Dear design office,

Our rehabilitation research group needs a lower limb rehabilitation robot. It moves both legs of a stroke patient who sits on a chair or lies on a bed facing it. We try new training programs on it, so our technicians must be able to reach, measure and change everything. We build ten a year for our own experiments.

Both legs together load it with 300 N. It should:
- hold the feet anywhere from 300 to 800 mm above the floor
- lead them round a cycling circle of at least 80 mm, one turn in 8 s or less
- carry both 100 mm to either side when they are 700 mm up
- swing them apart in mirror motion, up to 45 degrees each, with a hard limit that we set for each patient

One person rolls it from room to room, and it may not be bolted down. Its base may cover 800 x 700 mm of floor and the whole may weigh 65 kg. The chair's frame stands in front of it, so the feet must reach 440 mm beyond the base, and it must not tip there under the full load. Power supply and controls may lie beside it.

It runs indoors on 230 V and may draw 400 W. We expect four hours a day for five years, about 5,000 hours. Therapist and patient each need a stop within reach. After a stop, or if the power fails, the legs must stay where they are. After a stop the machine must still know its position. Where moving parts close on a gap near the feet, leave 25 mm for a finger, as in ISO 13854.

Parts and bought units should stay under 12,000 euros a machine. We would rather have an open machine at that price than a closed one above it.

Kind regards,
Head of the rehabilitation laboratory

The designer's answer:

## What 300 N at arm's length asks

A brace along each leg would have to be fitted to every patient's thigh and shin. I hold only the feet, on two cycle pedals with straps. The machine then needs four driven motions: fore and aft, up and down, sideways, and mirror spreading.

A 385 mm column leans on a joint 161 mm above the floor. A forearm at its top carries the pedal axles 527 mm from the elbow. With the column 32° forward and the forearm level, the feet are 385 sin 32° + 527 = 731 mm ahead of the joint. That is the worst case:

- **Column:** 300 N x 0.73 m = 219 N m. About 13 kg of forearm, gearbox and pedals brings it to some 294 N m.
- **Elbow:** 300 N x 0.527 m = 158 N m, about 205 N m with its own weight.
- **Spreading:** with the forearm raised 41°, 300 sin 41° = 197 N acts along it, on a lever of up to 0.167 m: 33 N m.

## Tilting the column from the floor

| Option | What it needs | Verdict |
|---|---|---|
| Geared motors in the joints | A 300 N m reducer and a smaller one stacked at the column's foot, a 205 N m one carried at the elbow | Loses on cost and on weight at the elbow |
| Electric cylinders | 294 N m / 0.178 m = 1,650 N | Chosen; bought complete |

The column stands on a universal joint. One cylinder behind it, 420 mm back, sets the pitch. One beside it, 460 mm away, sets the roll. A third, between column and forearm, works the elbow. These distances keep the base inside the floor limit and still give the pitch cylinder a lever of at least 178 mm.

Each cylinder gives 0.15 N m x 11 x 2π x 0.82 / 0.004 m = 2,120 N. At the shortest lever that is 377 N m against 294. The strokes are 150 mm for the column and 190 mm for the elbow. Spring brakes hold the legs without power.

Round the cycling circle the elbow swings about ±11°. At 50 mm/s on its longest lever of 258 mm it turns 11° a second, so a steady turn takes about 2π x 11 / 11 = 6.3 s.

## Joints that share one bearing size

All three universal joints use the same split stand, cross shaft and pivot pin. Bearings are 15 x 32 x 9 throughout, also in the elbow and gearbox. The roll axis differs in one way: the rear cylinder pulls along it, with 2,650 N x cos 25° = 2,400 N at the motor's limit. It gets a shimmed pair of angular contact bearings, rated 3.2 kN static.

The column is two 12 mm plates outside the forearm, 80 mm apart for its 78 mm. At the row of lug holes, 294 N m gives about 17 MPa. Dowels take shear and twist at its front and rear lugs and at its spacers.

## Opening both legs with one motor

Two motors would need two brakes and two encoders, and the mirror motion would rest on software. Four equal gears, 66 mm apart, turn the outer shafts in opposite senses from one motor.

The motor hangs in the forearm, close to the elbow, and a 10 mm belt runs to the gearbox. With all the reduction ahead of the belt, the belt would carry 44 N m / 0.0255 m = 1,700 N. So a 16:1 reducer follows it, and the belt pulls 1.6 N m / 0.0127 m = 126 N. The arms get 1.6 x 2 x 16 x 0.87 = 44.5 N m together, of which the reducer's rating allows 44, against 33.

The feet turn with the arms, so the safe angle depends on the patient's ankles. A dog on the idler shaft meets fixed blocks at -10° and 57°. An M8 bolt, reached from the forearm's open underside, stops it earlier. It is drawn at 28°.

## A heavy plate instead of outriggers

The feet hang ahead of the front castors, so the base has to be a counterweight. The 12 mm steel plate weighs about 28 kg. In aluminium it would be 18.5 kg lighter and lose 18.5 x 9.81 x 0.37 = 67 N m of righting moment. The front castors stand at the plate's front edge. Drawing the machine back 40 mm before braking swings them 18 mm forward of their pivots. The tipping limit counts on that, yet it is easily forgotten: the front pair must become braked fixed castors with their wheels that far forward, on a base plate lengthened to carry them.

## Made in tens

At ten a year no mould or casting pattern pays, and the price limit points to flat plates, turned parts and bought drives.

| Pieces | Material | Process and what it asks |
|---|---|---|
| Base plate | S235 | Laser, drilled; flat |
| Stands, caps, cradles, spacers, side lugs, bearing and reducer plates, tail bracket, pedal arms, oval covers | 6061-T6 | Milled; inside corners take the cutter's radius |
| Column plates, flat lugs, gearbox back | 6061-T6 | Laser, then machined holes |
| Forearm | 6061-T6 | Milled from solid; open below |
| Round bearing covers | 6061-T6 | Turned |
| Shafts, pins, elbow bushes | 42CrMo4 | Turned; journals and pins ground |
| Sleeves, end washers | 11SMnPb30 | Turned |
| Stop dog | 42CrMo4 | Milled, keyway broached |
| Gears | 16MnCr5 | Hobbed, hardened, ground |
| Shroud | 5052-H32 | Laser and bent |
| Shutters, finger guard | PA12 | Printed |
| Terminal cover | ABS V0 | Printed |

The 6 mm dowel holes are reamed through both pieces while they are screwed together. Such pieces stay a numbered set, and a spare must be reamed to its mate.

## Power, stops and loose cables

Three servo drives, a fuse block, a safety relay and a shunt regulator sit on or under the plate. The 24 V supply, controller, touch panel and stop box lie beside it. The stop box and a hand stop on a 3 m lead act on the two-channel relay. It cuts motor torque and closes all four brakes, while drives and controller stay powered and keep their positions.

The leads of the mirror motor, its encoder and the home switch run down inside the column through the spacers. A slack loop on the base pays out as the column leans.

## Putting it together

Castors and stands go on the plate first. The column is built, takes its cross and is laid in the open main stand, then the caps close. The cylinders follow. The gearbox is built at the bench and screwed to the forearm, and that hangs in the column on one pin. Pedals and electrics come last. Bearing covers, stand caps and pins all come off with hand tools.

## Against the brief

| Target | Verdict |
|---|---|
| 300 N on both feet | Met by all drives: 2,120 N against 1,650; 44 N m against 33 |
| Feet 440 mm beyond the base | Met: 731 - 242 = 489 mm; 448 with the forward lean stop |
| No tipping there at 300 N | **Missed.** Estimated to stand only to 610 mm from the joint, 368 beyond the base; about 205 N at full reach |
| Heights 300 to 800 mm | Met: 200 (set in the controller) to 894 |
| Circle of 80 mm in 8 s | Met: 95 mm, about 6.3 s |
| 100 mm to either side | Met: 539 tan 14° = 134 mm on the shorter side |
| Spread 45°, hard limit | Met: 50° with the bolt wound out; bolt adjustable from about 13° |
| Base 800 x 700 mm | Met: about 720 x 636 with brake levers and cable tie |
| 65 kg | 58 kg estimated as drawn. **Missed** once the ballast is in: that makes 65, and what the lean stops, belt cover and longer plate weigh must be saved elsewhere |
| 230 V, 400 W | Met in cycling: 5 A x 24 V = 120 W at most, before the supply's losses. **Missed** for up to 2 s if all motors reach their limits: 27.5 A x 24 V = 660 W. The controller must slow the axes before the mains draw passes 400 W |
| 5,000 hours | To be tested; the screws reach (8,800/1,100)³ million turns, over 10,000 h, at a mean of 1,100 N |
| Two stops, legs held, position kept | To be tested; the relay closes all four brakes and leaves drives and controller powered |
| 25 mm finger gaps | Arm slots met, but only just: 25.4 mm at the tightest, on the -10° stop. **Missed** at the belt, which runs open above the forearm; a screwed-on cover must enclose it and its drive pulley |
| 12,000 euros | Not costed; served by bought cylinders, one bearing size, no moulds and an open frame |

The tipping limit is the main trade-off. The controller has to weigh the legs by the cylinders' currents and keep the feet inside the safe reach; nothing in hardware does so. Ballast of 7 kg at the rear edge would add about 45 N m, but would use up the whole mass allowance. The brief needs full load far out, so it must go in, with a fixed stop at 25° of forward lean. The feet then reach 385 sin 25° + 527 = 690 mm, 448 beyond the base. The 80 mm past today's limit take (300 + 13 x 9.81) N x 0.08 m = 34 N m of the 45; a tipping test must confirm it. To the far side the machine is estimated to stand under 300 N only to 180 mm, yet at full height a 22° lean carries the feet (894 - 161) sin 22° = 275 mm out. A second fixed stop, at 14° to that side, must hold them to 177 mm, and the test must cover it too. The rear castors' brakes sit under the plate and are set by hand.

## No patient until it stands firm

None of the changes asked for above is in the model that follows. All of them hold up its release, the mains limit in the controller's program too.

design.py (build123d, millimetres) builds the pieces and their assembly, and ends with product, the parts list, where each made piece names the folder of its shop programs. Its other words: bodies: what moves as one, the first standing still; joins: how the copies of a body hold; joints: a tree, each at 0 in the pose drawn; loops: pins that close a linkage; couples: gears, screws, belts and cables; cables: drawn only; order: each copy with the way it comes from, and how far; show: about six seconds of the product at work; beside: lies by the product; carries: the load of its use; yearly: how many are made in a year; spec: the ratings, loads, sizes and flows of such a product; drives: what moves each axis; tools: tool points with their payload; tolerances: datums, sizes and fits that matter, by piece. Part 1 of 4:

FILE: design.py
"""Lower limb rehabilitation robot: a column on a universal joint, tilted by two electric cylinders, a forearm swung by a third, and a gearbox that opens two pedal arms in mirror motion."""

import math

from build123d import *


ROLL, PITCH, ELBOW = 10, 6, -13
ROLL_RANGE, PITCH_RANGE, ELBOW_RANGE, SPREAD_RANGE = (-22, 14), (-32, 7), (-13, 34), (-3, 50)  # the first three use the cylinders' strokes but for 4 or more at each end, where the limit switches act
PEDAL_TILT = {-1: 45, 1: 5}  # near and far pedal

# Axes
SIDE_OFFSET, REAR_OFFSET = 460, 420  # main joint to the side and rear gimbals
COLUMN_LENGTH = 385
SIDE_BALL = (0, -86, 212)  # on the column
REAR_BALL = (78, 0, 208)
FRONT_PIN = (-57, 0, 92)
FOREARM_PIN = (-296, 0, -32)  # on the forearm
GEAR_X, ARM_Z, ARM_LENGTH = -377, 7, 150

# Metric screws: pitch, clearance hole, and the heads of ISO 4762, ISO 7380 and ISO 10642 (diameter, height, key)
THREAD_PITCH = {3: 0.5, 4: 0.7, 5: 0.8, 6: 1, 8: 1.25}
CLEARANCE = {3: 3.4, 4: 4.5, 5: 5.5, 6: 6.6, 8: 9}
HEADS = {
    "ISO4762": {3: (5.5, 3, 2.5), 4: (7, 4, 3), 5: (8.5, 5, 4), 6: (10, 6, 5)},
    "ISO7380": {3: (5.7, 1.65, 2), 4: (7.6, 2.2, 2.5), 5: (9.5, 2.75, 3), 6: (10.5, 3.3, 4)},
    "ISO10642": {3: (6.72, 1.86, 2), 4: (8.96, 2.48, 2.5), 5: (11.2, 3.1, 3)},
}
SINK = {3: 6.8, 4: 9, 5: 11.3}  # countersinks
LEAD_IN, SEAM = 0.5, 0.5
EDGE_BREAK = 0.3  # on cut edges that a hand meets
PRINT_PLAY = 0.2  # on each side of what lies in a printed piece
DOWEL_D, DOWEL_L, LONG_DOWEL_L, DOWEL_HOLE = 6, 16, 20, 12

# Ball bearing 6002, in the universal joints, in the elbow and on the gear shafts.
# The roll axis takes the rear cylinder's pull as thrust, and has two 7002 angular contact bearings of the same sizes
BEARING_BORE, BEARING_OD, BEARING_W, INNER_RING_D = 15, 32, 9, 20.4
JOURNAL_D, SEAT_D, SHOULDER_D = 15.01, 31.99, 20  # k5 journals and M7 seats
SEAT_T, SEAT_SPIGOT, FORK_SPIGOT = 12, 2.5, 3.5  # plates that take a bearing, and how deep it lies in the gearbox and in a fork
THRUST_RIB = (23, 3)
END_PLAY, SHIM_BORE = 0.15, 22  # between a bearing and its cover; on the roll axis a shim fills it

# Bearing covers: outside diameter, depth of the bearing, screw circle, screw angles, depth of the relief
COVER_T, SPIGOT_D, COVER_RELIEF_D, COVER_RELIEF, PIVOT_RELIEF = 4, 31.9, 26, 1.5, 4
STAND_COVER = (50, 5, 40, (30, 90, 150, 210, 270, 330), COVER_RELIEF)
COLUMN_COVER = (50, FORK_SPIGOT, 41, (0, 90, 180, 270), PIVOT_RELIEF)
CRADLE_COVER = (62, FORK_SPIGOT, 50, (30, 150, 210, 330), PIVOT_RELIEF)
GEAR_COVER = (56, SEAT_SPIGOT, 45, (0, 90, 180, 270), COVER_RELIEF)
ELBOW_BOSS_D, ELBOW_BOSS_H = 27, 3

# Base
CASTOR_H, CASTOR_WHEEL, CASTOR_TREAD, CASTOR_TRAIL, CASTOR_RACE = 54, 40, 20, 18, 34
CASTOR_PLATE, CASTOR_HOLES = (62, 46, 2), (48, 32)
BASE_T = 12
DECK = CASTOR_H + BASE_T
BASE_FRONT, BASE_REAR, RAIL_W, BASE_R = -222, 478, 140, 3
FAR_RAIL_Y, NEAR_RAIL_Y = 15, -SIDE_OFFSET
SPINE_FRONT, WINDOW_FRONT, WINDOW_REAR, WINDOW_W, WINDOW_R = -40, 60, 375, 110, 8
CASTOR_X, CASTOR_SWIVEL = (-188, 333), 90
EARTH_AT, FUSES_AT, RELAY_AT, SHUNT_AT = (458, -335), (452, -40), (426, -310), (140, -222)  # the fuse block, the safety relay and the shunt regulator hang under the base
FUSE_BLOCK, SAFETY_RELAY, SHUNT, TAB_REACH, TAB_T = (34, 100, 30), (100, 112, 22.5), (70, 76, 25), 8, 2

# Bearing stand of the three universal joints
STAND_H, FOOT_L, FOOT_W, FOOT_T = 95, 170, 96, 10
CHEEK_IN, CHEEK_T, CHEEK_R = 52, 18, 28
CHEEK_OUT = CHEEK_IN + CHEEK_T
RIB_T, RIB_TOP, RIB_BLEND, RIB_SAG = 10, -30, 10.5, 1.8
FOOT_SCREWS = [(x, y) for x in (-77.5, 77.5) for y in (-36, 36)]
FOOT_DOWELS = [(-38, 0), (38, 0)]
CAP_SCREW_Y, CAP_SEAT, CAP_COUNTERBORE, CAP_THREAD = 23.5, 7, 7.4, 11
CAP_X = CHEEK_IN + CHEEK_T / 2
CAP_DOWEL_D, CAP_DOWEL_L, CAP_DOWEL_HOLE, CAP_DOWELS = 3, 10, 6, [(-5.5, -21), (-5.5, 21)]  # each cap is dowelled to its cheek, and the two are bored as one
CAP_DOWEL_SLOT = 4  # a cap's second dowel stands in a slot this long, which points at the first
COVER_THREAD = 8
JOINT_Z = DECK + STAND_H

# Cross
STAND_BEARING = CHEEK_OUT - STAND_COVER[1] - BEARING_W  # inner face of the bearings on the shaft
HUB_D, HUB_L, HUB_FLAT = 30, 32, 12
FORK_IN = 40  # column plates and cradle arms, from the middle
FORK_OUT = FORK_IN + SEAT_T
FORK_BEARING = FORK_OUT - FORK_SPIGOT - BEARING_W
PIVOT_D, PIVOT_BORE, SLEEVE_BORE = 14.99, 15.02, 15.1  # an h6 pin that slides in by hand
PIVOT_HEAD_T, PIVOT_THREAD, PIVOT_SHORT = 3.5, 11, 0.5  # it stops short of its end washer, so that the screw clamps
PIVOT_END = FORK_BEARING + BEARING_W
PIVOT_L = 2 * PIVOT_END - PIVOT_SHORT

# Column
COLUMN_W, COLUMN_END, COLUMN_TIP = 76, 32, 36
CROSS_SLOT, LONG_SLOT = (272, 42, 17), (94, 84, 21)  # height of the middle, length, width
SPACER_Z, SPACER_W, SPACER_T, SPACER_SCREW_X, SPACER_THREAD = (146, 292), 56, 12, 12, 12
SPACER_DOWEL_X = 21  # flush dowels take the twist of the column
SPACER_HOLE_D, SPACER_HOLE_Y = 14, 22  # cable way
LUG_T = 8
REAR_LUG_DOWELS, FRONT_LUG_DOWELS = (31.5, (-9, 9)), (-30, (-7, 7))  # x and heights of two flush dowels, which take a lug's shear and twist
REAR_LUG = (25.5, 52, 14, (31.5, (-18, 0, 18)), REAR_LUG_DOWELS)  # x of its back, height there, nose radius, x and heights of its screws, and its dowels
FRONT_LUG = (-15, 48, 19, (-26, (-15, 15)), FRONT_LUG_DOWELS)
SIDE_LUG_T, SIDE_LUG_X, SIDE_LUG_L, SIDE_LUG_R, SIDE_LUG_FOOT, SIDE_LUG_SCREW, SIDE_LUG_ROOT, SIDE_LUG_FILLET = 10, 20, 56, 13, 7, 22, 30, 3.2
EYE_BORE, ROD_EYE_BORE, EYE_PIN_PLAY, EYE_PIN_SHORT, EYE_PIN_THREAD = 14, 10, 0.05, 0.1, 11  # in the lugs, and in the forearm
EYE_SLEEVE_WALL, EYE_SLEEVE_PLAY, EYE_PLAY, PIN_WASHER = 2, 0.2, 0.3, (6.4, 18, 1.6)

# High-misalignment rod end, M14
ROD_END_D, ROD_END_W, BALL_D, BALL_NECK_D, BALL_W = 40, 11, 30, 17.5, 30
ROD_END_L, ROD_END_SHANK_D, ROD_END_THREAD, STUD_D, STUD_L = 52, 20, 22, 14, 18
ROD_END_TURN = {"side": -12, "rear": 0}  # set near the middle of the rod's twist, so that no ball tilts more than 27 degrees

# Cradle
CRADLE_W, CRADLE_DEPTH = 66, 70
CRADLE_R = 5.5  # inside corners take the cutter's radius

# Electric cylinder, a bought unit: z runs from the rear face along the rod, x toward the motor
CYLINDER_SIZES = {"Short": (244, 150), "Long": (263, 190)}  # rear face to the front of the nose, and stroke
CASE_W, CASE_R, CASE_COVER_T, CASE_L, CASE_STEP_X, MOTOR_FACE, MOTOR_X = 40, 6, 4, 36, 18.5, 22, 37.5
CASE_PILOT_D, CASE_PILOT_H, CASE_THREAD = 20, 2, 15
CASE_SCREWS = [(x, y) for x in (-15.5, 23) for y in (-16, 16)]
CASE_COVER_SCREWS = [(51, -14.5), (51, 14.5)]
CASE_SIDE_SCREWS = [(33, 11), (3, 29)]  # x and z, on both sides
MOTOR_D, MOTOR_FLANGE_L, MOTOR_CAN_L, BRAKE_L, ENCODER_L, ENCODER_BULGE = 35, 20, 62, 16, 13, 5
BARREL_W, BARREL_TOP, BARREL_BOTTOM, BARREL_TOP_R, BARREL_BOTTOM_R, BARREL_GROOVE_X = 30, 15.5, -18, 9, 12, (-5, 5.5)
BARREL_SCREWS = [(x, y) for x in (-10.8, 10.8) for y in (-10, 10)]
SWITCH_COVER = (8, 14, 42)  # height over the barrel, width, length
NOSE_T, TUBE_D, TUBE_OUT = 8, 18, 2
GUIDE, GUIDE_L, GUIDE_PLAY = (24, 21), 20, 0.2  # the rod's inner end, which can't turn in the barrel
ROD_EYE_AT, ROD_EYE_D, ROD_EYE_W, ROD_EYE_SEAT, ROD_EYE_COLLAR = 12, 22, 12, 12, 3  # its seat takes a 10 x 12 x 12 wrapped bush, ISO 3547
TAIL_T, TAIL_AT, TAIL_R, TAIL_W, TAIL_PLATE, TAIL_BUSH = 6, 16, 11.5, BALL_W - 2 * EYE_PLAY, (-20, 28), (16, 12)

# Forearm: x runs back from the gearbox to the elbow at 0
FOREARM_W, FOREARM_WALL, FOREARM_FRONT, FOREARM_TOP, FOREARM_HUB_R = 78, 8, -330, 50, 32
FOREARM_CHIN, FOREARM_KEEL, KEEL_R, FOREARM_CREST, FOREARM_SHOULDER = -42, (-285, -73), 80, 10, 22
FOREARM_SLOT = (-211, 6, 122, 33)
FOREARM_POCKET_R = 10.5  # the deep corners of the hollow take the cutter's radius
BRIDGE_L, BRIDGE_T, BRIDGE_HOLE_D, BELT_TAKE_UP = 60, 8, 22.4, 2
FOREARM_SCREWS = [(y, z) for y in (-15, 15) for z in (-28, 31)]
FOREARM_DOWELS = [(-15, -12), (15, -12)]
BUSH_SEAT_D, BUSH_D, BUSH_BORE, BUSH_FLANGE_D, BUSH_FLANGE_T = 22, 22.05, 15.04, 36, 7  # pressing closes the bore to the pin's slip fit
ELBOW_SLEEVE_BORE, ELBOW_SLEEVE_L = 15.25, FOREARM_W - 2 * (FOREARM_WALL + BUSH_FLANGE_T)

# Mirror drive
LONG_BELT, LONG_BELT_Z = (5, 10, 132, 16, 32), 66  # pitch, width, teeth of belt, motor pulley and driven pulley
GEARMOTOR_CAN_D, GEARMOTOR_L, GEARMOTOR_ENCODER_D, GEARMOTOR_ENCODER_L = 28, 120, 30, 16
GEARHEAD_D, GEARHEAD_L, GEARHEAD_SHAFT_D, GEARHEAD_PILOT_D, GEARHEAD_PCD = 42, 46, 10, 22, 35  # inside the forearm
BOX_W, BOX_FRONT, BOX_BOTTOM, BOX_TOP, BACK_T, SHROUD_T, SHROUD_R = 280, -422, -69, 107, 10, 2, 2
BOX_IN = BOX_W / 2 - SHROUD_T
BACK_IN = FOREARM_FRONT - BACK_T
ARM_SLOT_Y = 49  # where an arm's slot begins on the front: even on its stop the arm leaves 25 for a finger, ISO 13854
ARM_SLOT = (ARM_SLOT_Y, -353, 27)  # from the middle of the front, to this x on the ends, height
BELT_WINDOW = (28, 58, 16, 3.5)  # middle, width, height, corner radius
BACK_SCREW_Y, BACK_THREAD = (-116, -66, 66, 116), 12
SHROUD_END_X, SHROUD_FRONT_Y = (-408, -352), (-66, 66)
MODULE, TEETH, GEAR_W, BACKLASH, GEAR_Z = 2, 33, 20, 0.15, -45
GEAR_Y = [k * MODULE * TEETH for k in (-1.5, -0.5, 0.5, 1.5)]
GEAR_BORE, SHAFT_D, COLLAR_D, SHAFT_PLAY = 17, 16.98, 22, 0.2
KEY_W, KEY_L, KEY_FLOOR, KEYWAY_TO = 5, 18, 5.5, 10.8  # DIN 6885
CLIP_GROOVE_D, CLIP_GROOVE_W = 16.2, 1.3
LOWER_BEARING = BOX_BOTTOM + SEAT_SPIGOT
UPPER_BEARING = BOX_TOP - SEAT_SPIGOT - BEARING_W
REDUCER_D, REDUCER_L, REDUCER_PILOT_D, REDUCER_PILOT_H, REDUCER_PCD, REDUCER_Z, REDUCER_RATIO = 60, 59, 40, 3, 52, -9, 16  # 60 mm planetary frame
OUTPUT_HUB_D, OUTPUT_BORE, OUTPUT_DEPTH, INPUT_HUB_D, INPUT_BORE, INPUT_DEPTH, HUBS_MEET, REDUCER_THREAD = 25, 14, 30, 20, 10, 16, 40, 11  # both of its shafts are hollow
INPUT_COLLAR = 3
INPUT_FLOAT = 1.5  # the pulley's shaft hangs in its own bearing, this far off the floor of the reducer's input
STUB_PLAY, STUB_KEY_L, STUB_KEY_FLOOR, STUB_KEYWAY_TO = 0.02, 25, 4, 9.3  # DIN 6885
SHELF_BEARING, SHELF_MIDDLE = REDUCER_Z - SEAT_T, REDUCER_Z - SEAT_T / 2
STUB_KEY_Z = SHELF_BEARING + BEARING_W + OUTPUT_DEPTH / 2
REDUCER_PLATE_SCREW_Y, REDUCER_PLATE_GAP, PLATE_DOWEL_Y = (-116, -26, 0, 26, 116), 1, (-90, 90)
ARM_W, ARM_T = 32, 22
ARM_TAIL, ARM_SLIT, ARM_SCREW_X = 35, 1.5, 18
PEDAL_THREAD, PEDAL_PITCH, PEDAL_THREAD_L = 14.29, 1.27, 13  # 9/16 x 20 cycle pedal thread, ISO 6696: left-handed for the left pedal, the far one
PEDAL_GAP, PEDAL_L, PEDAL_W, PEDAL_T, PEDAL_AXLE_D = 10, 96, 68, 20, 10
STRAP_W, STRAP_T, STRAP_RISE = 40, 2, 65

# Guarding of the arms' slots. A round shutter turns with each arm, and a fixed guard closes all round it
GUARD_T, GUARD_PLAY, RECESS_X, RECESS_R = 3, 1, -25.5, 8  # the back of the recess beside an arm, from the line of the shafts
GUARD_ROOF = ARM_Z + ARM_SLOT[2] / 2
GUARD_POST, GUARD_GRIP, GUARD_COUNTERBORE, GUARD_SCREWS = (12, 21), 8, 8, [(-36, 10), (30, -130.5), (30, 130.5)]
SHUTTER_SCREW_X, SHUTTER_KEY_D = -22, 6

# Stops of the mirror drive. They act on a dog on the idler's shaft, where no finger reaches
ARM_STOPS = (-10, 57)  # the arms' angles at the two fixed stops
SPREAD_LIMIT = 28  # the soles turn in as far as the arms open, so a bolt is set to each patient's ankles: here for a limp one
DOG_HUB_R, DOG_REACH, DOG_W, DOG_T, DOG_FILLET, DOG_TURN = 15, 24, 20, 17, 5.5, 25  # its lever stands so many degrees from its keyway
STOP_BLOCK = (14, 10, 12)
STOP_BOLT_D, STOP_BOLT_L, STOP_BOLT_AT, STOP_BOLT_TURNS = 8, 65, (-11, 8), (-5, 10)  # y and z, and its turns in and out from this setting
M8_FLATS, M8_HEAD, M8_TALL_NUT, M8_THIN_NUT = 13, 5.3, 12, 4  # ISO 4017, DIN 6330 and ISO 4035
HOME_SWITCH_D, HOME_SWITCH_L, HOME_GAP, HOME_REACH, HOME_TURN, HOME_BOSS = 8, 30, 1.5, 30, 130, (21, 8)  # M8 x 1, upright over the dog
FLAG_R, FLAG_OVER = 35, 3.5  # the dog's flag leaves the switch so many degrees past each end of the range, well before a fixed stop
HOME_LEAD_AT, HOME_LEAD_HOLE = (-4, 41), 6

# Electrics: x, y and turn of each unit
DRIVE_L, DRIVE_W, DRIVE_H, DRIVE_SCREW_X = 145, 84, 31, 35
DRIVE_PORTS = {"power": -50, "feedback": -13, "control": 23, "bus in": 50, "bus out": 64}
DRIVES = {"side": (252, -472, -90), "elbow": (166, 42, 0), "rear": (388, -222, 180)}
TIE_W, TIE_T = 4.8, 1.2
SUPPLY_L, SUPPLY_W, SUPPLY_H, SUPPLY_STEP, SUPPLY_AT = 215, 115, 30, 17, (543, -225, 90)
SUPPLY_FAN, SUPPLY_HOLES, SUPPLY_HOLE_Z, SUPPLY_THREAD, TERMINAL_PITCH, BARRIER_H = (-59.5, -12), (-74.5, 75.5), 12.5, 6, 9.5, 25
TERMINAL_COVER_T, TERMINAL_COVER_LAP, TERMINAL_COVER_PLAY, EAR_REACH, LEAD_NOTCH = 2.5, 6, 0.3, 8, (5.5, 22)
MAINS_ROOM, GLAND_Y, GLAND_Z = (27.5, 49), {"cord": 46, "earth": 20}, 14  # a closed room in front of the mains terminals
GLAND_D, GLAND_PITCH, GLAND_WALL, GLAND_FLATS, GLAND_H, GLAND_BORE, GLAND_NUT = 12, 1.5, 7, 15, 21, 7, (18, 5)  # M12 x 1.5, EN 60423; its thread is as long as the wall is thick
BOARD_W, BOARD_L, BOARD_T, BOARD_R, BOARD_HOLE_D, STANDOFF_L, BOARD_AT = 90, 135, 1.6, 3, 3.2, 8, (570, -455)
BOARD_HOLES = [(x, y) for x in (-40, 40) for y in (-62.5, 0, 62.5)]
BOARD_PORTS = {"supply": (-22, 60), "bus": (-38, 44), "motor": (-38, 18), "encoder": (-38, -19), "home": (-38, -42), "stop": (20, 60), "panel": (38, 18)}
PANEL_W, PANEL_L, PANEL_AT = 104, 180, (675, -425)
STOP_BOX, STOP_AT, STOP_HEAD_X, RESET_X, COLLAR_H, STOP_GLAND = (106, 68, 53), (-45, 150), -19, 28, 8, (16, 14, 14)  # its glands: y, height, length
HAND_STOP, HAND_STOP_AT, HAND_LEAD_D, HAND_COIL = (90, 40, 32), (150, 150), 4.5, (88, 46, 7)  # its 3 m lead lies in seven loops until the patient takes it
PLUG_AT = (395, 135)

LOW = (Align.CENTER, Align.CENTER, Align.MIN)
HIGH = (Align.CENTER, Align.CENTER, Align.MAX)


def polar(d, angles):
    return [(d / 2 * math.cos(math.radians(a)), d / 2 * math.sin(math.radians(a))) for a in angles]


def cover_holes(cover):
    return polar(cover[2], cover[3])


def on(at, way, x=None):
    """The place at a point whose z points along way."""
    way = Vector(way)
    return Plane(Vector(at), x_dir=x or ((1, 0, 0) if abs(way.X) < 0.9 else (0, 1, 0)), z_dir=way).location


def point(frame, at=(0, 0, 0)):
    return (frame * Pos(at)).position


def heading(frame, way=(0, 0, 1)):
    return point(frame, way) - point(frame)


def rims(builder, *diameters):
    """The round edges of these diameters."""
    return builder.edges().filter_by(GeomType.CIRCLE).filter_by(lambda e: any(abs(2 * e.radius - d) < 0.002 for d in diameters))


def ends(edges):
    """Of these edges, the lowest and the highest."""
    levels = edges.group_by(Axis.Z)
    return levels[0] + levels[-1]


def drill_depth(d, thread):
    return thread + 3 * THREAD_PITCH[d]


def tapped(d, thread):
    """A blind tapped hole from z = 0 down, drilled three pitches past its thread."""
    core, floor = (d - THREAD_PITCH[d]) / 2, drill_depth(d, thread)
    with BuildPart() as hole:
        with BuildSketch(Plane.XZ):
            Polygon((0, 0), (0, -floor - core / math.tan(math.radians(59))), (core, -floor), (core, -thread), (d / 2, -thread), (d / 2, 0), align=None)
        revolve(axis=Axis.Z)
    return hole.part


def sunk(d, depth):
    """A countersunk clearance hole from z = 0 down."""
    with BuildPart() as hole:
        Cylinder(CLEARANCE[d] / 2, depth, align=HIGH)
        Cone(CLEARANCE[d] / 2, SINK[d] / 2, (SINK[d] - CLEARANCE[d]) / 2, align=HIGH)
    return hole.part


def belt_centres(belt):
    """Distance between the pulleys of a closed belt."""
    pitch, _, teeth, small, large = belt
    step = (large - small) * pitch / (2 * math.pi)
    centres = (teeth - (small + large) / 2) * pitch / 2
    for _ in range(20):
        lean = math.asin(step / centres)
        centres = ((teeth - (small + large) / 2) * pitch / 2 - step * lean) / math.cos(lean)
    return centres


GEARMOTOR_X = round(GEAR_X + math.sqrt(belt_centres(LONG_BELT) ** 2 - GEAR_Y[2] ** 2), 1)
REDUCER_SCREWS = polar(REDUCER_PCD, (45, 135, 225, 315))
GEARHEAD_SCREWS = polar(GEARHEAD_PCD, (0, 90, 180, 270))
OVAL_HOLES = [(x, y) for x in (-GEAR_COVER[2] / 2, GEAR_COVER[2] / 2) for y in GEAR_Y[1:3]] + [(0, side * (GEAR_Y[2] + GEAR_COVER[2] / 2)) for side in (-1, 1)]
GEAR_COVER_HOLES = OVAL_HOLES + [(x, y + shaft) for shaft in (GEAR_Y[0], GEAR_Y[3]) for x, y in cover_holes(GEAR_COVER)]
PLATE_Z = (BOX_BOTTOM + SEAT_T / 2, BOX_TOP - SEAT_T / 2)
SHAFT_Y, IDLER_Y, INPUT_Y = GEAR_Y[:2] + GEAR_Y[3:], GEAR_Y[1], GEAR_Y[2]
KEYWAY_TURN = 90  # with the arms parallel, the keyways of all four shafts face the far side
HOME_AT = tuple(Vector(0, IDLER_Y) + Vector(polar(2 * HOME_REACH, [HOME_TURN])[0]))[:2]
STOP_BOLT_TIP = polar(2 * DOG_REACH, [KEYWAY_TURN + DOG_TURN - SPREAD_LIMIT])[0][0] + DOG_W / 2
REDUCER_PLATE_SCREWS = [(y, SHELF_MIDDLE) for y in REDUCER_PLATE_SCREW_Y]
PLATE_DOWELS = [(y, z) for z in (*PLATE_Z, SHELF_MIDDLE) for y in PLATE_DOWEL_Y]

MAIN_STAND = Pos(0, 0, JOINT_Z)
SIDE_STAND = Pos(0, -SIDE_OFFSET, JOINT_Z)
REAR_STAND = Pos(REAR_OFFSET, 0, JOINT_Z) * Rot(0, 0, 90)
STANDS = (MAIN_STAND, SIDE_STAND, REAR_STAND)
CASTORS = [(x, y) for x in CASTOR_X for y in (NEAR_RAIL_Y, FAR_RAIL_Y)]
DRIVE_PLACES = {name: Pos(x, y, DECK) * Rot(0, 0, turn) for name, (x, y, turn) in DRIVES.items()}
CASTOR_BOLTS = [(x + i * CASTOR_HOLES[0] / 2, y + j * CASTOR_HOLES[1] / 2) for x, y in CASTORS for i in (-1, 1) for j in (-1, 1)]
STAND_SCREWS = [tuple(point(stand, spot))[:2] for stand in STANDS for spot in FOOT_SCREWS]
STAND_DOWELS = [tuple(point(stand, spot))[:2] for stand in STANDS for spot in FOOT_DOWELS]
CHEEK_DOWELS = [(side * (CAP_X + x), y) for side in (-1, 1) for x, y in CAP_DOWELS]
DRIVE_SCREWS = [tuple(point(place, (side * DRIVE_SCREW_X, 0)))[:2] for place in DRIVE_PLACES.values() for side in (-1, 1)]
TAB_SCREWS = [(x, y + side * (size[1] / 2 + TAB_REACH)) for (x, y), size in ((FUSES_AT, FUSE_BLOCK), (RELAY_AT, SAFETY_RELAY), (SHUNT_AT, SHUNT)) for side in (-1, 1)]


# Base and universal joints


def base_outline():
    far, near = FAR_RAIL_Y - RAIL_W / 2, NEAR_RAIL_Y + RAIL_W / 2
    with BuildSketch() as outline:
        with Locations((BASE_FRONT, (far + near) / 2)):
            RectangleRounded(BASE_REAR - BASE_FRONT, far - near + 2 * RAIL_W, BASE_R, align=(Align.MIN, Align.CENTER))
        with Locations((SPINE_FRONT, (far + near) / 2)):  # open front, between the rails
            RectangleRounded(BASE_REAR, far - near, WINDOW_R, align=(Align.MAX, Align.CENTER), mode=Mode.SUBTRACT)
        fillet(outline.vertices().group_by(Axis.X)[0].sort_by(Axis.Y)[1:3], BASE_R)
        with Locations((WINDOW_FRONT, far - WINDOW_W / 2), (WINDOW_FRONT, near + WINDOW_W / 2)):
            RectangleRounded(WINDOW_REAR - WINDOW_FRONT, WINDOW_W, WINDOW_R, align=(Align.MIN, Align.CENTER), mode=Mode.SUBTRACT)
    return outline.sketch


def make_base_plate():
    with BuildPart() as plate:
        extrude(base_outline(), amount=BASE_T)
        for spots, d in ((CASTOR_BOLTS, CLEARANCE[6]), (STAND_SCREWS, 6), (STAND_DOWELS, DOWEL_D), (DRIVE_SCREWS, CLEARANCE[4]), ([EARTH_AT, *TAB_SCREWS], 4)):
            with Locations(*spots):
                Hole(d / 2)
    return plate.part


def make_stand():
    foot_top = FOOT_T - STAND_H
    with BuildPart() as stand:
        with BuildSketch(Plane.XY.offset(foot_top)) as plan:  # cheeks, each blended into its rib
            Rectangle(2 * CHEEK_OUT, FOOT_W)
            Rectangle(FOOT_L, RIB_T)
            fillet([v for v in plan.vertices() if abs(abs(v.X) - CHEEK_OUT) < 0.01 and abs(v.Y) < RIB_T], RIB_BLEND)
            Rectangle(2 * CHEEK_IN, FOOT_W, mode=Mode.SUBTRACT)
        extrude(amount=-foot_top)
        with BuildSketch(Plane.YZ):  # the cheeks taper to their caps
            Polygon((-FOOT_W / 2, foot_top), (FOOT_W / 2, foot_top), (CHEEK_R, 0), (-CHEEK_R, 0), align=None)
        extrude(amount=FOOT_L, both=True, mode=Mode.INTERSECT)
        with BuildSketch(Plane.XZ):  # hollow sweep of the ribs
            with BuildLine():
                Polyline((FOOT_L / 2, foot_top), (FOOT_L / 2, 0), (CHEEK_OUT, 0), (CHEEK_OUT, RIB_TOP))
                SagittaArc((FOOT_L / 2, foot_top), (CHEEK_OUT, RIB_TOP), RIB_SAG)
            make_face()
            mirror(about=Plane.YZ)
        extrude(amount=FOOT_W, both=True, mode=Mode.SUBTRACT)
        with Locations((0, 0, -STAND_H)):
            Box(FOOT_L, FOOT_W, FOOT_T, align=LOW)
        Cylinder(BEARING_OD / 2, FOOT_L, rotation=(0, 90, 0), mode=Mode.SUBTRACT)
        for spots, d in ((FOOT_SCREWS, CLEARANCE[6]), (FOOT_DOWELS, DOWEL_D)):
            with Locations(*[(x, y, -STAND_H) for x, y in spots]):
                Cylinder(d / 2, FOOT_T, align=LOW, mode=Mode.SUBTRACT)
        with GridLocations(2 * CAP_X, 2 * CAP_SCREW_Y, 2, 2):
            add(tapped(4, CAP_THREAD), mode=Mode.SUBTRACT)
        with Locations(*CHEEK_DOWELS):
            Cylinder(CAP_DOWEL_D / 2, CAP_DOWEL_HOLE, align=HIGH, mode=Mode.SUBTRACT)
        with Locations(*[on((side * CHEEK_OUT, y, z), (side, 0, 0)) for side in (-1, 1) for y, z in cover_holes(STAND_COVER) if z < 0]):
            add(tapped(3, COVER_THREAD), mode=Mode.SUBTRACT)
    return stand.part


def make_stand_cap():
    with BuildPart() as cap:
        with BuildSketch(Plane.YZ):
            Circle(CHEEK_R)
            Circle(BEARING_OD / 2, mode=Mode.SUBTRACT)
            Rectangle(2 * CHEEK_R, CHEEK_R, align=(Align.CENTER, Align.MAX), mode=Mode.SUBTRACT)
        extrude(amount=CHEEK_T / 2, both=True)
        with Locations((0, -CAP_SCREW_Y, CAP_SEAT), (0, CAP_SCREW_Y, CAP_SEAT)):
            Cylinder(CAP_COUNTERBORE / 2, CHEEK_R, align=LOW, mode=Mode.SUBTRACT)
            Cylinder(CLEARANCE[4] / 2, CAP_SEAT, align=HIGH, mode=Mode.SUBTRACT)
        with BuildSketch():
            with Locations(CAP_DOWELS[0]):
                Circle(CAP_DOWEL_D / 2)
            with Locations(CAP_DOWELS[1]):
                SlotOverall(CAP_DOWEL_SLOT, CAP_DOWEL_D, rotation=90)
        extrude(amount=CAP_DOWEL_HOLE, mode=Mode.SUBTRACT)
        with Locations(*[on((CHEEK_T / 2, y, z), (1, 0, 0)) for y, z in cover_holes(STAND_COVER) if z > 0]):
            add(tapped(3, COVER_THREAD), mode=Mode.SUBTRACT)
    return cap.part


def bearing_cover(sizes, boss=False):
    """A round cover on z = 0 whose spigot locates a bearing's outer ring."""
    d, spigot = sizes[0], sizes[1] - END_PLAY
    with BuildPart() as cover:
        Cylinder(d / 2, COVER_T, align=LOW)
        Cylinder(SPIGOT_D / 2, spigot, align=HIGH)
        chamfer(ends(rims(cover, d, SPIGOT_D)), LEAD_IN)
        if boss:
            with Locations((0, 0, COVER_T)):
                Cylinder(ELBOW_BOSS_D / 2, ELBOW_BOSS_H, align=LOW)
            chamfer(rims(cover, ELBOW_BOSS_D).sort_by(Axis.Z)[-1], 1)
        with Locations((0, 0, -spigot)):  # clears the inner ring, and a pin's head or washer
            Cylinder(COVER_RELIEF_D / 2, sizes[4], align=LOW, mode=Mode.SUBTRACT)
        with Locations(*[(x, y, COVER_T) for x, y in cover_holes(sizes)]):
            add(sunk(3, COVER_T), mode=Mode.SUBTRACT)
    return cover.part


def make_stand_cover():
    return bearing_cover(STAND_COVER)


def make_column_cover():
    return bearing_cover(COLUMN_COVER)


def make_elbow_cover():
    return bearing_cover(COLUMN_COVER, boss=True)


def make_cradle_cover():
    return bearing_cover(CRADLE_COVER)


def make_gear_cover():
    return bearing_cover(GEAR_COVER)


def make_cross_shaft():
    with BuildPart() as shaft:
        Cylinder(JOURNAL_D / 2, 2 * (STAND_BEARING + BEARING_W))
        Cylinder(SHOULDER_D / 2, 2 * STAND_BEARING)
        Cylinder(HUB_D / 2, HUB_L)
        chamfer(ends(rims(shaft, JOURNAL_D)), LEAD_IN)
        chamfer(rims(shaft, HUB_D), 2)
        with Locations((-HUB_FLAT - HUB_D / 2, 0, 0), (HUB_FLAT + HUB_D / 2, 0, 0)):  # flats for the sleeves
            Box(HUB_D, HUB_D, 2 * HUB_L, mode=Mode.SUBTRACT)
        Cylinder(PIVOT_BORE / 2, HUB_D, rotation=(0, 90, 0), mode=Mode.SUBTRACT)
        chamfer(rims(shaft, PIVOT_BORE), LEAD_IN)
    return shaft.part


def make_pivot_pin():
    """Its head bears on z = 0."""
    with BuildPart() as pin:
        Cylinder(PIVOT_D / 2, PIVOT_L, align=HIGH)
        Cylinder(SHOULDER_D / 2, PIVOT_HEAD_T, align=LOW)
        chamfer(ends(rims(pin, PIVOT_D, SHOULDER_D)), LEAD_IN)
        with Locations(on((0, 0, -PIVOT_L), (0, 0, -1))):
            add(tapped(5, PIVOT_THREAD), mode=Mode.SUBTRACT)
    return pin.part


def make_end_washer():
    with BuildPart() as washer:
        Cylinder(SHOULDER_D / 2, PIVOT_HEAD_T, align=LOW)
        chamfer(washer.edges().sort_by(Axis.Z)[-1], LEAD_IN)
        with Locations((0, 0, PIVOT_HEAD_T)):
            add(sunk(5, PIVOT_HEAD_T), mode=Mode.SUBTRACT)
    return washer.part


def sleeve(d, bore, length):
    with BuildPart() as tube:
        Cylinder(d / 2, length, align=LOW)
        Hole(bore / 2)
        chamfer(rims(tube, d, bore), 0.3)
    return tube.part


def make_cross_sleeve():
    return sleeve(SHOULDER_D, SLEEVE_BORE, FORK_BEARING - HUB_FLAT)


def make_cradle():
    """The fork between a cross and a cylinder: the pin runs along x, the cylinder along z."""
    with BuildPart() as cradle:
        with BuildSketch(Plane.YZ):
            Circle(CRADLE_W / 2)
            Rectangle(CRADLE_W, CRADLE_DEPTH, align=(Align.CENTER, Align.MIN))
        extrude(amount=FORK_OUT, both=True)
        with BuildSketch(Plane.XZ):
            with Locations((0, CRADLE_DEPTH - SEAT_T)):
                RectangleRounded(2 * FORK_IN, 2 * CRADLE_DEPTH, CRADLE_R, align=(Align.CENTER, Align.MAX))
        extrude(amount=CRADLE_W, both=True, mode=Mode.SUBTRACT)
        for (y, z), d in [((0, 0), SEAT_D)] + [((y, z), 3) for z, y in cover_holes(CRADLE_COVER)]:
            with Locations((0, y, z)):
                Cylinder(d / 2, 2 * FORK_OUT, rotation=(0, 90, 0), mode=Mode.SUBTRACT)
        chamfer([e for e in rims(cradle, SEAT_D) if abs(e.arc_center.X) > FORK_IN + 1], LEAD_IN)
        with Locations((0, 0, CRADLE_DEPTH)):
            Cylinder(CASE_PILOT_D / 2, CASE_PILOT_H + 0.5, align=HIGH, mode=Mode.SUBTRACT)
            with Locations(*CASE_SCREWS):
                Cylinder(CLEARANCE[4] / 2, SEAT_T, align=HIGH, mode=Mode.SUBTRACT)
    return cradle.part


# Column: its pieces are drawn with y up the column and z across it


def on_column(row, pin):
    """A row of a lug's screws or dowels, on the column plate."""
    return [(row[0], pin[2] + step) for step in row[1]]


def on_lug(row, pin):
    """The same row, from the lug's eye."""
    return [(abs(pin[0] - row[0]), step) for step in row[1]]


SIDE_LUG_HOLES = [(i * SIDE_LUG_X, SIDE_BALL[2] + j * SIDE_LUG_SCREW) for i in (-1, 1) for j in (-1, 1)]
SPACER_HOLES = [(side * SPACER_SCREW_X, z) for z in SPACER_Z for side in (-1, 1)]
SPACER_DOWELS = [(side * SPACER_DOWEL_X, z) for z in SPACER_Z for side in (-1, 1)]
COLUMN_COVER_HOLES = [(x, y + axis) for axis in (0, COLUMN_LENGTH) for x, y in cover_holes(COLUMN_COVER)]
LUG_HOLES = on_column(REAR_LUG[3], REAR_BALL) + on_column(FRONT_LUG[3], FRONT_PIN)
LUG_DOWELS = on_column(REAR_LUG_DOWELS, REAR_BALL) + on_column(FRONT_LUG_DOWELS, FRONT_PIN)


def make_column_plate():
    half = [(COLUMN_TIP / 2, -COLUMN_END), (COLUMN_W / 2, -4), (COLUMN_W / 2, COLUMN_LENGTH + 4), (COLUMN_TIP / 2, COLUMN_LENGTH + COLUMN_END)]
    with BuildPart() as plate:
        with BuildSketch():
            Polygon(*half, *[(-x, y) for x, y in half[::-1]], align=None)
            with Locations((0, CROSS_SLOT[0])):
                SlotOverall(*CROSS_SLOT[1:], mode=Mode.SUBTRACT)
            with Locations((0, LONG_SLOT[0])):
                SlotOverall(*LONG_SLOT[1:], rotation=90, mode=Mode.SUBTRACT)
        extrude(amount=SEAT_T / 2, both=True)
        for spots, d in (([(0, 0), (0, COLUMN_LENGTH)], SEAT_D), (COLUMN_COVER_HOLES, 3), (SPACER_HOLES, CLEARANCE[5]), (SPACER_DOWELS + LUG_DOWELS, DOWEL_D), (LUG_HOLES, 5), (SIDE_LUG_HOLES, 4)):
            with Locations(*spots):
                Hole(d / 2)
        chamfer(rims(plate, SEAT_D), LEAD_IN)
    return plate.part


def make_column_spacer():
    with BuildPart() as spacer:
        Box(SPACER_W, SPACER_T, 2 * FORK_IN)
        with Locations((0, 0, -SPACER_HOLE_Y)):
            Cylinder(SPACER_HOLE_D / 2, SPACER_T, rotation=(90, 0, 0), mode=Mode.SUBTRACT)
        chamfer(rims(spacer, SPACER_HOLE_D), LEAD_IN)
        with Locations(*[on((i * SPACER_SCREW_X, 0, side * FORK_IN), (0, 0, side)) for i in (-1, 1) for side in (-1, 1)]):
            add(tapped(5, SPACER_THREAD), mode=Mode.SUBTRACT)
        with Locations(*[on((i * SPACER_DOWEL_X, 0, side * FORK_IN), (0, 0, side)) for i in (-1, 1) for side in (-1, 1)]):
            Cylinder(DOWEL_D / 2, SPACER_THREAD, align=HIGH, mode=Mode.SUBTRACT)
    return spacer.part


def tangent(corner, radius):
    """Where a line from a corner touches a circle about the origin, turning anticlockwise from the corner."""
    turn = math.atan2(corner[1], corner[0]) + math.acos(radius / math.hypot(*corner))
    return radius * math.cos(turn), radius * math.sin(turn)


def lug_outline(back, height, radius):
    """A lug with its eye on the origin and its back at x = back."""
    x, y = tangent((back, height / 2), radius)
    with BuildSketch() as outline:
        with BuildLine():
            Polyline((x, -y), (back, -height / 2), (back, height / 2), (x, y))
            ThreePointArc((x, y), (-radius, 0), (x, -y))
        make_face()
    return outline.sketch


def flat_lug(lug, pin):
    back, height, radius, screws, dowels = lug
    with BuildPart() as plate:
        extrude(lug_outline(abs(pin[0] - back), height, radius), amount=LUG_T, dir=(0, 0, 1))
        Hole(EYE_BORE / 2)
        for row, d in ((screws, CLEARANCE[5]), (dowels, DOWEL_D)):
            with Locations(*on_lug(row, pin)):
                Hole(d / 2)
    return plate.part


def make_rear_lug():
    return flat_lug(REAR_LUG, REAR_BALL)


def make_front_lug():
    return flat_lug(FRONT_LUG, FRONT_PIN)


SIDE_LUG_H = -SIDE_BALL[1] - FORK_OUT


def make_side_lug():
    with BuildPart() as lug:
        with BuildSketch() as outline:
            add(lug_outline(SIDE_LUG_H - SIDE_LUG_FOOT, SIDE_LUG_ROOT, SIDE_LUG_R))
            with Locations((SIDE_LUG_H, 0)):
                Rectangle(SIDE_LUG_FOOT, SIDE_LUG_L, align=(Align.MAX, Align.CENTER))
            fillet([v for v in outline.vertices() if abs(abs(v.Y) - SIDE_LUG_ROOT / 2) < 0.01], SIDE_LUG_FILLET)
        extrude(amount=SIDE_LUG_T / 2, both=True)
        Hole(EYE_BORE / 2)
        chamfer(rims(lug, EYE_BORE), 0.3)
        with Locations(*[on((SIDE_LUG_H - SIDE_LUG_FOOT, side * SIDE_LUG_SCREW, 0), (-1, 0, 0)) for side in (-1, 1)]):
            Cylinder(CLEARANCE[4] / 2, SIDE_LUG_FOOT, align=HIGH, mode=Mode.SUBTRACT)
    return lug.part


EYE_PINS = {"Lug pin": (EYE_BORE, FORK_OUT + LUG_T), "Side pin": (EYE_BORE, SIDE_LUG_X + SIDE_LUG_T / 2), "Forearm pin": (ROD_EYE_BORE, FOREARM_W / 2)}  # hole, and half the width of the fork


def eye_pin(bore, span):
    """A hardened pin a little shorter than its fork, so that its end screws clamp it there and it can't turn."""
    d, half = bore - EYE_PIN_PLAY, span - EYE_PIN_SHORT
    with BuildPart() as pin:
        Cylinder(d / 2, 2 * half)
        chamfer(rims(pin, d), LEAD_IN)
        with Locations(*[on((0, 0, side * half), (0, 0, side)) for side in (-1, 1)]):
            add(tapped(6, EYE_PIN_THREAD), mode=Mode.SUBTRACT)
    return pin.part


def make_lug_pin():
    return eye_pin(*EYE_PINS["Lug pin"])


def make_side_pin():
    return eye_pin(*EYE_PINS["Side pin"])


def make_forearm_pin():
    return eye_pin(*EYE_PINS["Forearm pin"])


def eye_sleeve(bore, length):
    return sleeve(bore + 2 * EYE_SLEEVE_WALL, bore + EYE_SLEEVE_PLAY, length)


def make_lug_sleeve():
    return eye_sleeve(EYE_BORE, FORK_OUT - BALL_W / 2)


def make_forearm_sleeve():
    return eye_sleeve(ROD_EYE_BORE, FOREARM_W / 2 - FOREARM_WALL - ROD_EYE_W / 2 - EYE_PLAY)


def make_tail_bracket():
    """The rear eye of the elbow's cylinder."""
    with BuildPart() as tail:
        with BuildSketch():
            with Locations((TAIL_PLATE[0], 0)):
                RectangleRounded(TAIL_PLATE[1] - TAIL_PLATE[0], CASE_W, 4, align=(Align.MIN, Align.CENTER))
        extrude(amount=-TAIL_T)
        with BuildSketch(Plane.XZ):
            with Locations((0, -TAIL_AT)):
                Circle(TAIL_R)
                Rectangle(2 * TAIL_R, TAIL_AT, align=(Align.CENTER, Align.MIN))
                Circle(TAIL_BUSH[0] / 2, mode=Mode.SUBTRACT)
        extrude(amount=TAIL_W / 2, both=True)
        Cylinder(CASE_PILOT_D / 2, CASE_PILOT_H + 0.5, align=HIGH, mode=Mode.SUBTRACT)
        with Locations(*CASE_SCREWS):
            Hole(CLEARANCE[4] / 2)
    return tail.part

# Forearm and gearbox, drawn about the elbow


def make_forearm():
    inner = FOREARM_W - 2 * FOREARM_WALL
    belly = tangent(FOREARM_KEEL, FOREARM_HUB_R)
    with BuildPart() as arm:
        with BuildSketch(Plane.XZ) as side:
            with BuildLine():
                Polyline((FOREARM_HUB_R, 0), (FOREARM_HUB_R, FOREARM_SHOULDER), (FOREARM_CREST, FOREARM_TOP), (FOREARM_FRONT, FOREARM_TOP), (FOREARM_FRONT, FOREARM_CHIN), FOREARM_KEEL, belly)
                RadiusArc(belly, (FOREARM_HUB_R, 0), -FOREARM_HUB_R)
            make_face()
            fillet(side.vertices().sort_by(Axis.Y)[0], KEEL_R)
            with Locations(FOREARM_SLOT[:2]):
                SlotOverall(*FOREARM_SLOT[2:], mode=Mode.SUBTRACT)
        extrude(amount=FOREARM_W / 2, both=True)
        with BuildSketch() as plan:  # hollow between the walls, from the front wall to the open end
            with Locations((FOREARM_FRONT + FOREARM_WALL, 0)):
                RectangleRounded(-2 * FOREARM_FRONT, inner, FOREARM_POCKET_R, align=(Align.MIN, Align.CENTER))
        extrude(amount=COLUMN_W, both=True, mode=Mode.SUBTRACT)
        with BuildSketch(Plane.XY.offset(FOREARM_TOP)):  # bridge for the motor
            with Locations((GEARMOTOR_X, 0)):
                Rectangle(BRIDGE_L + 2 * CRADLE_R, inner)
                with GridLocations(BRIDGE_L + inner, 0, 2, 1):
                    RectangleRounded(inner, inner, CRADLE_R, mode=Mode.SUBTRACT)
                SlotCenterToCenter(BELT_TAKE_UP, BRIDGE_HOLE_D, mode=Mode.SUBTRACT)
                with Locations(*GEARHEAD_SCREWS):  # the motor slides in these to tighten the belt to 90 N a run
                    SlotCenterToCenter(BELT_TAKE_UP, CLEARANCE[4], mode=Mode.SUBTRACT)
        extrude(amount=-BRIDGE_T)
        for at, d in (((0, 0, 0), BUSH_SEAT_D), (FOREARM_PIN, ROD_EYE_BORE)):
            with Locations(at):
                Cylinder(d / 2, FOREARM_W, rotation=(90, 0, 0), mode=Mode.SUBTRACT)
        for spots, d in ((FOREARM_SCREWS, CLEARANCE[6]), (FOREARM_DOWELS, DOWEL_D), ([STOP_BOLT_AT], CLEARANCE[STOP_BOLT_D]), ([HOME_LEAD_AT], HOME_LEAD_HOLE)):
            with Locations(*[on((FOREARM_FRONT, y, z), (1, 0, 0)) for y, z in spots]):
                Cylinder(d / 2, FOREARM_WALL, align=LOW, mode=Mode.SUBTRACT)
    return arm.part


def make_elbow_bush():
    """Pressed into the forearm from inside; its nose bears on the inner ring."""
    with BuildPart() as bush:
        Cylinder(BUSH_FLANGE_D / 2, BUSH_FLANGE_T, align=HIGH)
        Cylinder(BUSH_D / 2, FOREARM_WALL, align=LOW)
        Cylinder(SHOULDER_D / 2, FORK_BEARING - FOREARM_W / 2 + FOREARM_WALL, align=LOW)
        Hole(BUSH_BORE / 2)
        chamfer([*ends(rims(bush, BUSH_BORE)), rims(bush, BUSH_D).sort_by(Axis.Z)[-1], rims(bush, BUSH_FLANGE_D).sort_by(Axis.Z)[0]], LEAD_IN)
    return bush.part


def make_elbow_sleeve():
    """Between the flanges of the two bushes: it keeps them in their seats and passes the pin's clamping force."""
    return sleeve(SHOULDER_D, ELBOW_SLEEVE_BORE, ELBOW_SLEEVE_L)


def make_gearbox_back():
    """Drawn with x across the gearbox, y up, and the forearm on z = 0."""
    with BuildPart() as back:
        with BuildSketch():
            with Locations((0, BOX_BOTTOM)):
                Rectangle(2 * BOX_IN, BOX_TOP - BOX_BOTTOM, align=(Align.CENTER, Align.MIN))
            with Locations((BELT_WINDOW[0], LONG_BELT_Z)):
                RectangleRounded(*BELT_WINDOW[1:], mode=Mode.SUBTRACT)
        extrude(amount=-BACK_T)
        for spots, d in ((FOREARM_SCREWS, 6), (FOREARM_DOWELS + PLATE_DOWELS, DOWEL_D), ([STOP_BOLT_AT], STOP_BOLT_D), ([HOME_LEAD_AT], HOME_LEAD_HOLE)):
            with Locations(*spots):
                Hole(d / 2)
        with Locations(*[(y, z) for y in BACK_SCREW_Y for z in PLATE_Z], *REDUCER_PLATE_SCREWS):
            add(sunk(4, BACK_T), mode=Mode.SUBTRACT)
    return back.part


def make_bearing_plate():
    """Top and bottom of the gearbox, drawn about the line of the shafts."""
    front, rear = BOX_FRONT + SHROUD_T - GEAR_X, BACK_IN - GEAR_X
    with BuildPart() as plate:
        with BuildSketch() as outline:
            with Locations((front, 0)):
                Rectangle(rear - front, 2 * BOX_IN, align=(Align.MIN, Align.CENTER))
            fillet(outline.vertices().group_by(Axis.X)[0], SHROUD_R + 0.5)
        extrude(amount=SEAT_T / 2, both=True)
        for spots, d in (([(0, y) for y in GEAR_Y], SEAT_D), (GEAR_COVER_HOLES, 3)):
            with Locations(*spots):
                Hole(d / 2)
        chamfer(rims(plate, SEAT_D), LEAD_IN)
        with Locations(*[on((rear, y, 0), (1, 0, 0)) for y in BACK_SCREW_Y]):
            add(tapped(4, BACK_THREAD), mode=Mode.SUBTRACT)
        with Locations(*[on((rear, y, 0), (1, 0, 0)) for y in PLATE_DOWEL_Y]):
            Cylinder(DOWEL_D / 2, DOWEL_HOLE, align=HIGH, mode=Mode.SUBTRACT)
        with Locations(*[on((front, y, 0), (-1, 0, 0)) for y in SHROUD_FRONT_Y], *[on((x - GEAR_X, side * BOX_IN, 0), (0, side, 0)) for x in SHROUD_END_X for side in (-1, 1)]):
            add(tapped(3, COVER_THREAD), mode=Mode.SUBTRACT)
    return plate.part


SHELF_FRONT, SHELF_END = BOX_FRONT + SHROUD_T + REDUCER_PLATE_GAP - GEAR_X, BOX_IN - REDUCER_PLATE_GAP


def shelf_outline(rear):
    """The plan of what lies inside the shroud, about the line of the shafts."""
    with BuildSketch() as outline:
        with Locations((SHELF_FRONT, 0)):
            Rectangle(rear - SHELF_FRONT, 2 * SHELF_END, align=(Align.MIN, Align.CENTER))
        fillet(outline.vertices().group_by(Axis.X)[0], SHROUD_R + 0.5)
    return outline.sketch


def make_reducer_plate():
    """Carries the reducer, the input shaft's upper bearing, the fixed stops and the guard, and keeps fingers in the arms' slots from the gears."""
    rear = BACK_IN - GEAR_X
    with BuildPart() as plate:
        extrude(shelf_outline(rear), amount=-SEAT_T)
        with BuildSketch():  # the dog's flanks land flat on these blocks, shut and open
            for angle, side in zip(ARM_STOPS, (1, -1)):
                with Locations(Pos(0, IDLER_Y) * Rot(0, 0, KEYWAY_TURN + DOG_TURN - angle) * Pos(DOG_REACH, side * (DOG_W + STOP_BLOCK[1]) / 2)):
                    Rectangle(*STOP_BLOCK[:2])
        extrude(amount=STOP_BLOCK[2])
        for spots, d in (([(0, y) for y in SHAFT_Y], COLLAR_D + 2), ([(x, y + INPUT_Y) for x, y in REDUCER_SCREWS], CLEARANCE[5]), (GUARD_SCREWS, 4)):
            with Locations(*spots):
                Hole(d / 2)
        with Locations((0, INPUT_Y)):
            CounterBoreHole(SEAT_D / 2, REDUCER_PILOT_D / 2, REDUCER_PILOT_H)
        chamfer([rims(plate, d).sort_by(Axis.Z)[-1] for d in (REDUCER_PILOT_D, SEAT_D)], LEAD_IN)
        with Locations(*[on((rear, y, -SEAT_T / 2), (1, 0, 0)) for y in REDUCER_PLATE_SCREW_Y]):
            add(tapped(4, BACK_THREAD), mode=Mode.SUBTRACT)
        with Locations(*[on((rear, y, -SEAT_T / 2), (1, 0, 0)) for y in PLATE_DOWEL_Y]):
            Cylinder(DOWEL_D / 2, DOWEL_HOLE, align=HIGH, mode=Mode.SUBTRACT)
    return plate.part


def make_finger_guard():
    """Roof and walls of the two shallow recesses that the arms swing in; it also holds the home switch. Heights are those of the gearbox."""
    rear, top = BACK_IN - GEAR_X - GUARD_PLAY, GUARD_ROOF + GUARD_T
    with BuildPart() as guard:
        with BuildSketch(Plane.XY.offset(REDUCER_Z)):
            with Locations((SHELF_FRONT, ARM_SLOT_Y - GUARD_T)):  # the wall on an arm's inner side
                Rectangle(RECESS_X + GUARD_T - SHELF_FRONT, GEAR_Y[3] - ARM_SLOT_Y, align=(Align.MIN, Align.MIN))
            with Locations((RECESS_X, ARM_SLOT_Y)):
                RectangleRounded(BOX_W, BOX_W, RECESS_R, align=(Align.MAX, Align.MIN), mode=Mode.SUBTRACT)
            with Locations((rear, SHELF_END)):  # the post on its outer side
                Rectangle(*GUARD_POST, align=(Align.MAX, Align.MAX))
            with Locations((0, GEAR_Y[3])):
                Circle(ARM_TAIL + GUARD_PLAY, mode=Mode.SUBTRACT)
            mirror(about=Plane.XZ)
            with Locations(GUARD_SCREWS[0]):
                Rectangle(GUARD_POST[0], GUARD_POST[0])
        extrude(amount=GUARD_ROOF - REDUCER_Z)
        with BuildSketch(Plane.XY.offset(GUARD_ROOF)):
            add(shelf_outline(rear))
        extrude(amount=GUARD_T)
        with Locations((*HOME_AT, GUARD_ROOF)):  # the switch's boss, with a pocket for its lower nut
            Cylinder(HOME_BOSS[0] / 2, HOME_BOSS[1], align=LOW)
        with BuildSketch(Plane.XY.offset(GUARD_ROOF)):
            with Locations(HOME_AT):
                RegularPolygon(M8_FLATS / 2 + PRINT_PLAY, 6, major_radius=False)
        extrude(amount=M8_THIN_NUT, mode=Mode.SUBTRACT)
        for spots, d in (([(0, y) for y in SHAFT_Y], GEAR_BORE + 2 * GUARD_PLAY), ([(0, INPUT_Y)], REDUCER_D + 2 * GUARD_PLAY), ([HOME_AT], HOME_SWITCH_D + 2 * PRINT_PLAY)):
            with Locations(*spots):
                Hole(d / 2)
        with Locations(*[(x, y, top) for x, y in GUARD_SCREWS]):
            CounterBoreHole(CLEARANCE[4] / 2, GUARD_COUNTERBORE / 2, top - REDUCER_Z - GUARD_GRIP)
    return guard.part


SHUTTER_FOOT = REDUCER_Z + GUARD_PLAY - ARM_Z


def make_shutter():
    """A drum round the root of an arm, which lies in its channel: the slot shows the same smooth face at every angle."""
    with BuildPart() as shutter:
        with Locations((0, 0, SHUTTER_FOOT)):
            Cylinder(ARM_TAIL, GUARD_ROOF - REDUCER_Z - 2 * GUARD_PLAY, align=LOW)
        with Locations((0, 0, -ARM_T / 2)):
            Box(3 * ARM_TAIL, ARM_W + 2 * PRINT_PLAY, 2 * ARM_T, align=LOW, mode=Mode.SUBTRACT)
        Hole(COLLAR_D / 2 + GUARD_PLAY)
        with Locations(on((SHUTTER_SCREW_X, 0, SHUTTER_FOOT), (0, 0, -1))):
            add(sunk(3, ARM_T), mode=Mode.SUBTRACT)
        with Locations(on((ARM_SCREW_X, 0, 0), (0, 1, 0))):  # way for the key to the arm's clamp screw
            Cylinder(SHUTTER_KEY_D / 2, ARM_TAIL, align=LOW, mode=Mode.SUBTRACT)
    return shutter.part


def hub_corners(sketch):
    """Where a lever or a flag leaves the dog's hub."""
    return [v for v in sketch.vertices() if abs(math.hypot(v.X, v.Y) - DOG_HUB_R) < 0.01 and abs(v.Y) > 0.01]


def make_stop_dog():
    """A lever for the stops, and above it the home switch's flag. Its keyway points along x."""
    first, last = (HOME_TURN - KEYWAY_TURN + angle + side * FLAG_OVER for angle, side in zip(SPREAD_RANGE, (-1, 1)))
    with BuildPart() as dog:
        with BuildSketch() as lever:
            SlotCenterPoint(polar(DOG_REACH, [DOG_TURN])[0], (0, 0), DOG_W)
            Circle(DOG_HUB_R)
            fillet(hub_corners(lever), DOG_FILLET)
        extrude(amount=DOG_T)
        with Locations(on((0, 0, ARM_T / 2), (0, 1, 0))):  # a set screw keeps it down on the shaft's collar
            Cylinder(4 / 2, FLAG_R, align=LOW, mode=Mode.SUBTRACT)
        with BuildSketch(Plane.XY.offset(DOG_T)) as flag:
            with BuildLine():
                rim = CenterArc((0, 0), FLAG_R, first, last - first)
                Polyline(rim @ 1, (0, 0), rim @ 0)
            make_face()
            Circle(DOG_HUB_R)
            fillet(hub_corners(flag), DOG_FILLET)
        extrude(amount=ARM_T - DOG_T)
        Hole(GEAR_BORE / 2)
        chamfer(ends(rims(dog, GEAR_BORE)), LEAD_IN)
        Box(KEYWAY_TO, KEY_W, ARM_T, align=(Align.MIN, Align.CENTER, Align.MIN), mode=Mode.SUBTRACT)
    return dog.part


def make_oval_cover():
    with BuildPart() as cover:
        with BuildSketch():
            SlotCenterToCenter(MODULE * TEETH, GEAR_COVER[0], rotation=90)
        extrude(amount=COVER_T)
        chamfer(cover.edges().group_by(Axis.Z)[-1], LEAD_IN)
        with Locations(*[(0, y, END_PLAY - SEAT_SPIGOT) for y in GEAR_Y[1:3]]):
            Cylinder(SPIGOT_D / 2, SEAT_SPIGOT - END_PLAY, align=LOW)
            Cylinder(COVER_RELIEF_D / 2, PIVOT_RELIEF, align=LOW, mode=Mode.SUBTRACT)  # room for the input shaft's end washer, either way round
        chamfer(rims(cover, SPIGOT_D).group_by(Axis.Z)[0], LEAD_IN)
        with Locations(*[(x, y, COVER_T) for x, y in OVAL_HOLES]):
            add(sunk(3, COVER_T), mode=Mode.SUBTRACT)
    return cover.part


def make_shroud():
    """Front and ends of the gearbox, bent from one sheet."""
    depth = FOREARM_FRONT - BOX_FRONT
    with BuildPart() as shroud:
        with BuildSketch(Plane.XY.offset(BOX_BOTTOM)):
            with Locations((BOX_FRONT, 0)):
                RectangleRounded(2 * depth, BOX_W, SHROUD_R + SHROUD_T, align=(Align.MIN, Align.CENTER))
            with Locations((BOX_FRONT + SHROUD_T, 0)):
                RectangleRounded(2 * depth, 2 * BOX_IN, SHROUD_R, align=(Align.MIN, Align.CENTER), mode=Mode.SUBTRACT)
            with Locations((FOREARM_FRONT, 0)):
                Rectangle(2 * depth, BOX_W, align=(Align.MIN, Align.CENTER), mode=Mode.SUBTRACT)
        extrude(amount=BOX_TOP - BOX_BOTTOM)
        with Locations(*[(ARM_SLOT[1], side * (ARM_SLOT[0] + depth / 2), ARM_Z) for side in (-1, 1)]):
            Box(depth, depth, ARM_SLOT[2], align=(Align.MAX, Align.CENTER, Align.CENTER), mode=Mode.SUBTRACT)
        with Locations(*SHROUD_SCREWS):
            Cylinder(CLEARANCE[3] / 2, SHROUD_T, align=HIGH, mode=Mode.SUBTRACT)
    return shroud.part


SHROUD_SCREWS = [on((BOX_FRONT, y, z), (-1, 0, 0)) for y in SHROUD_FRONT_Y for z in PLATE_Z] + [on((x, side * BOX_W / 2, PLATE_Z[0]), (0, side, 0)) for side in (-1, 1) for x in SHROUD_END_X]
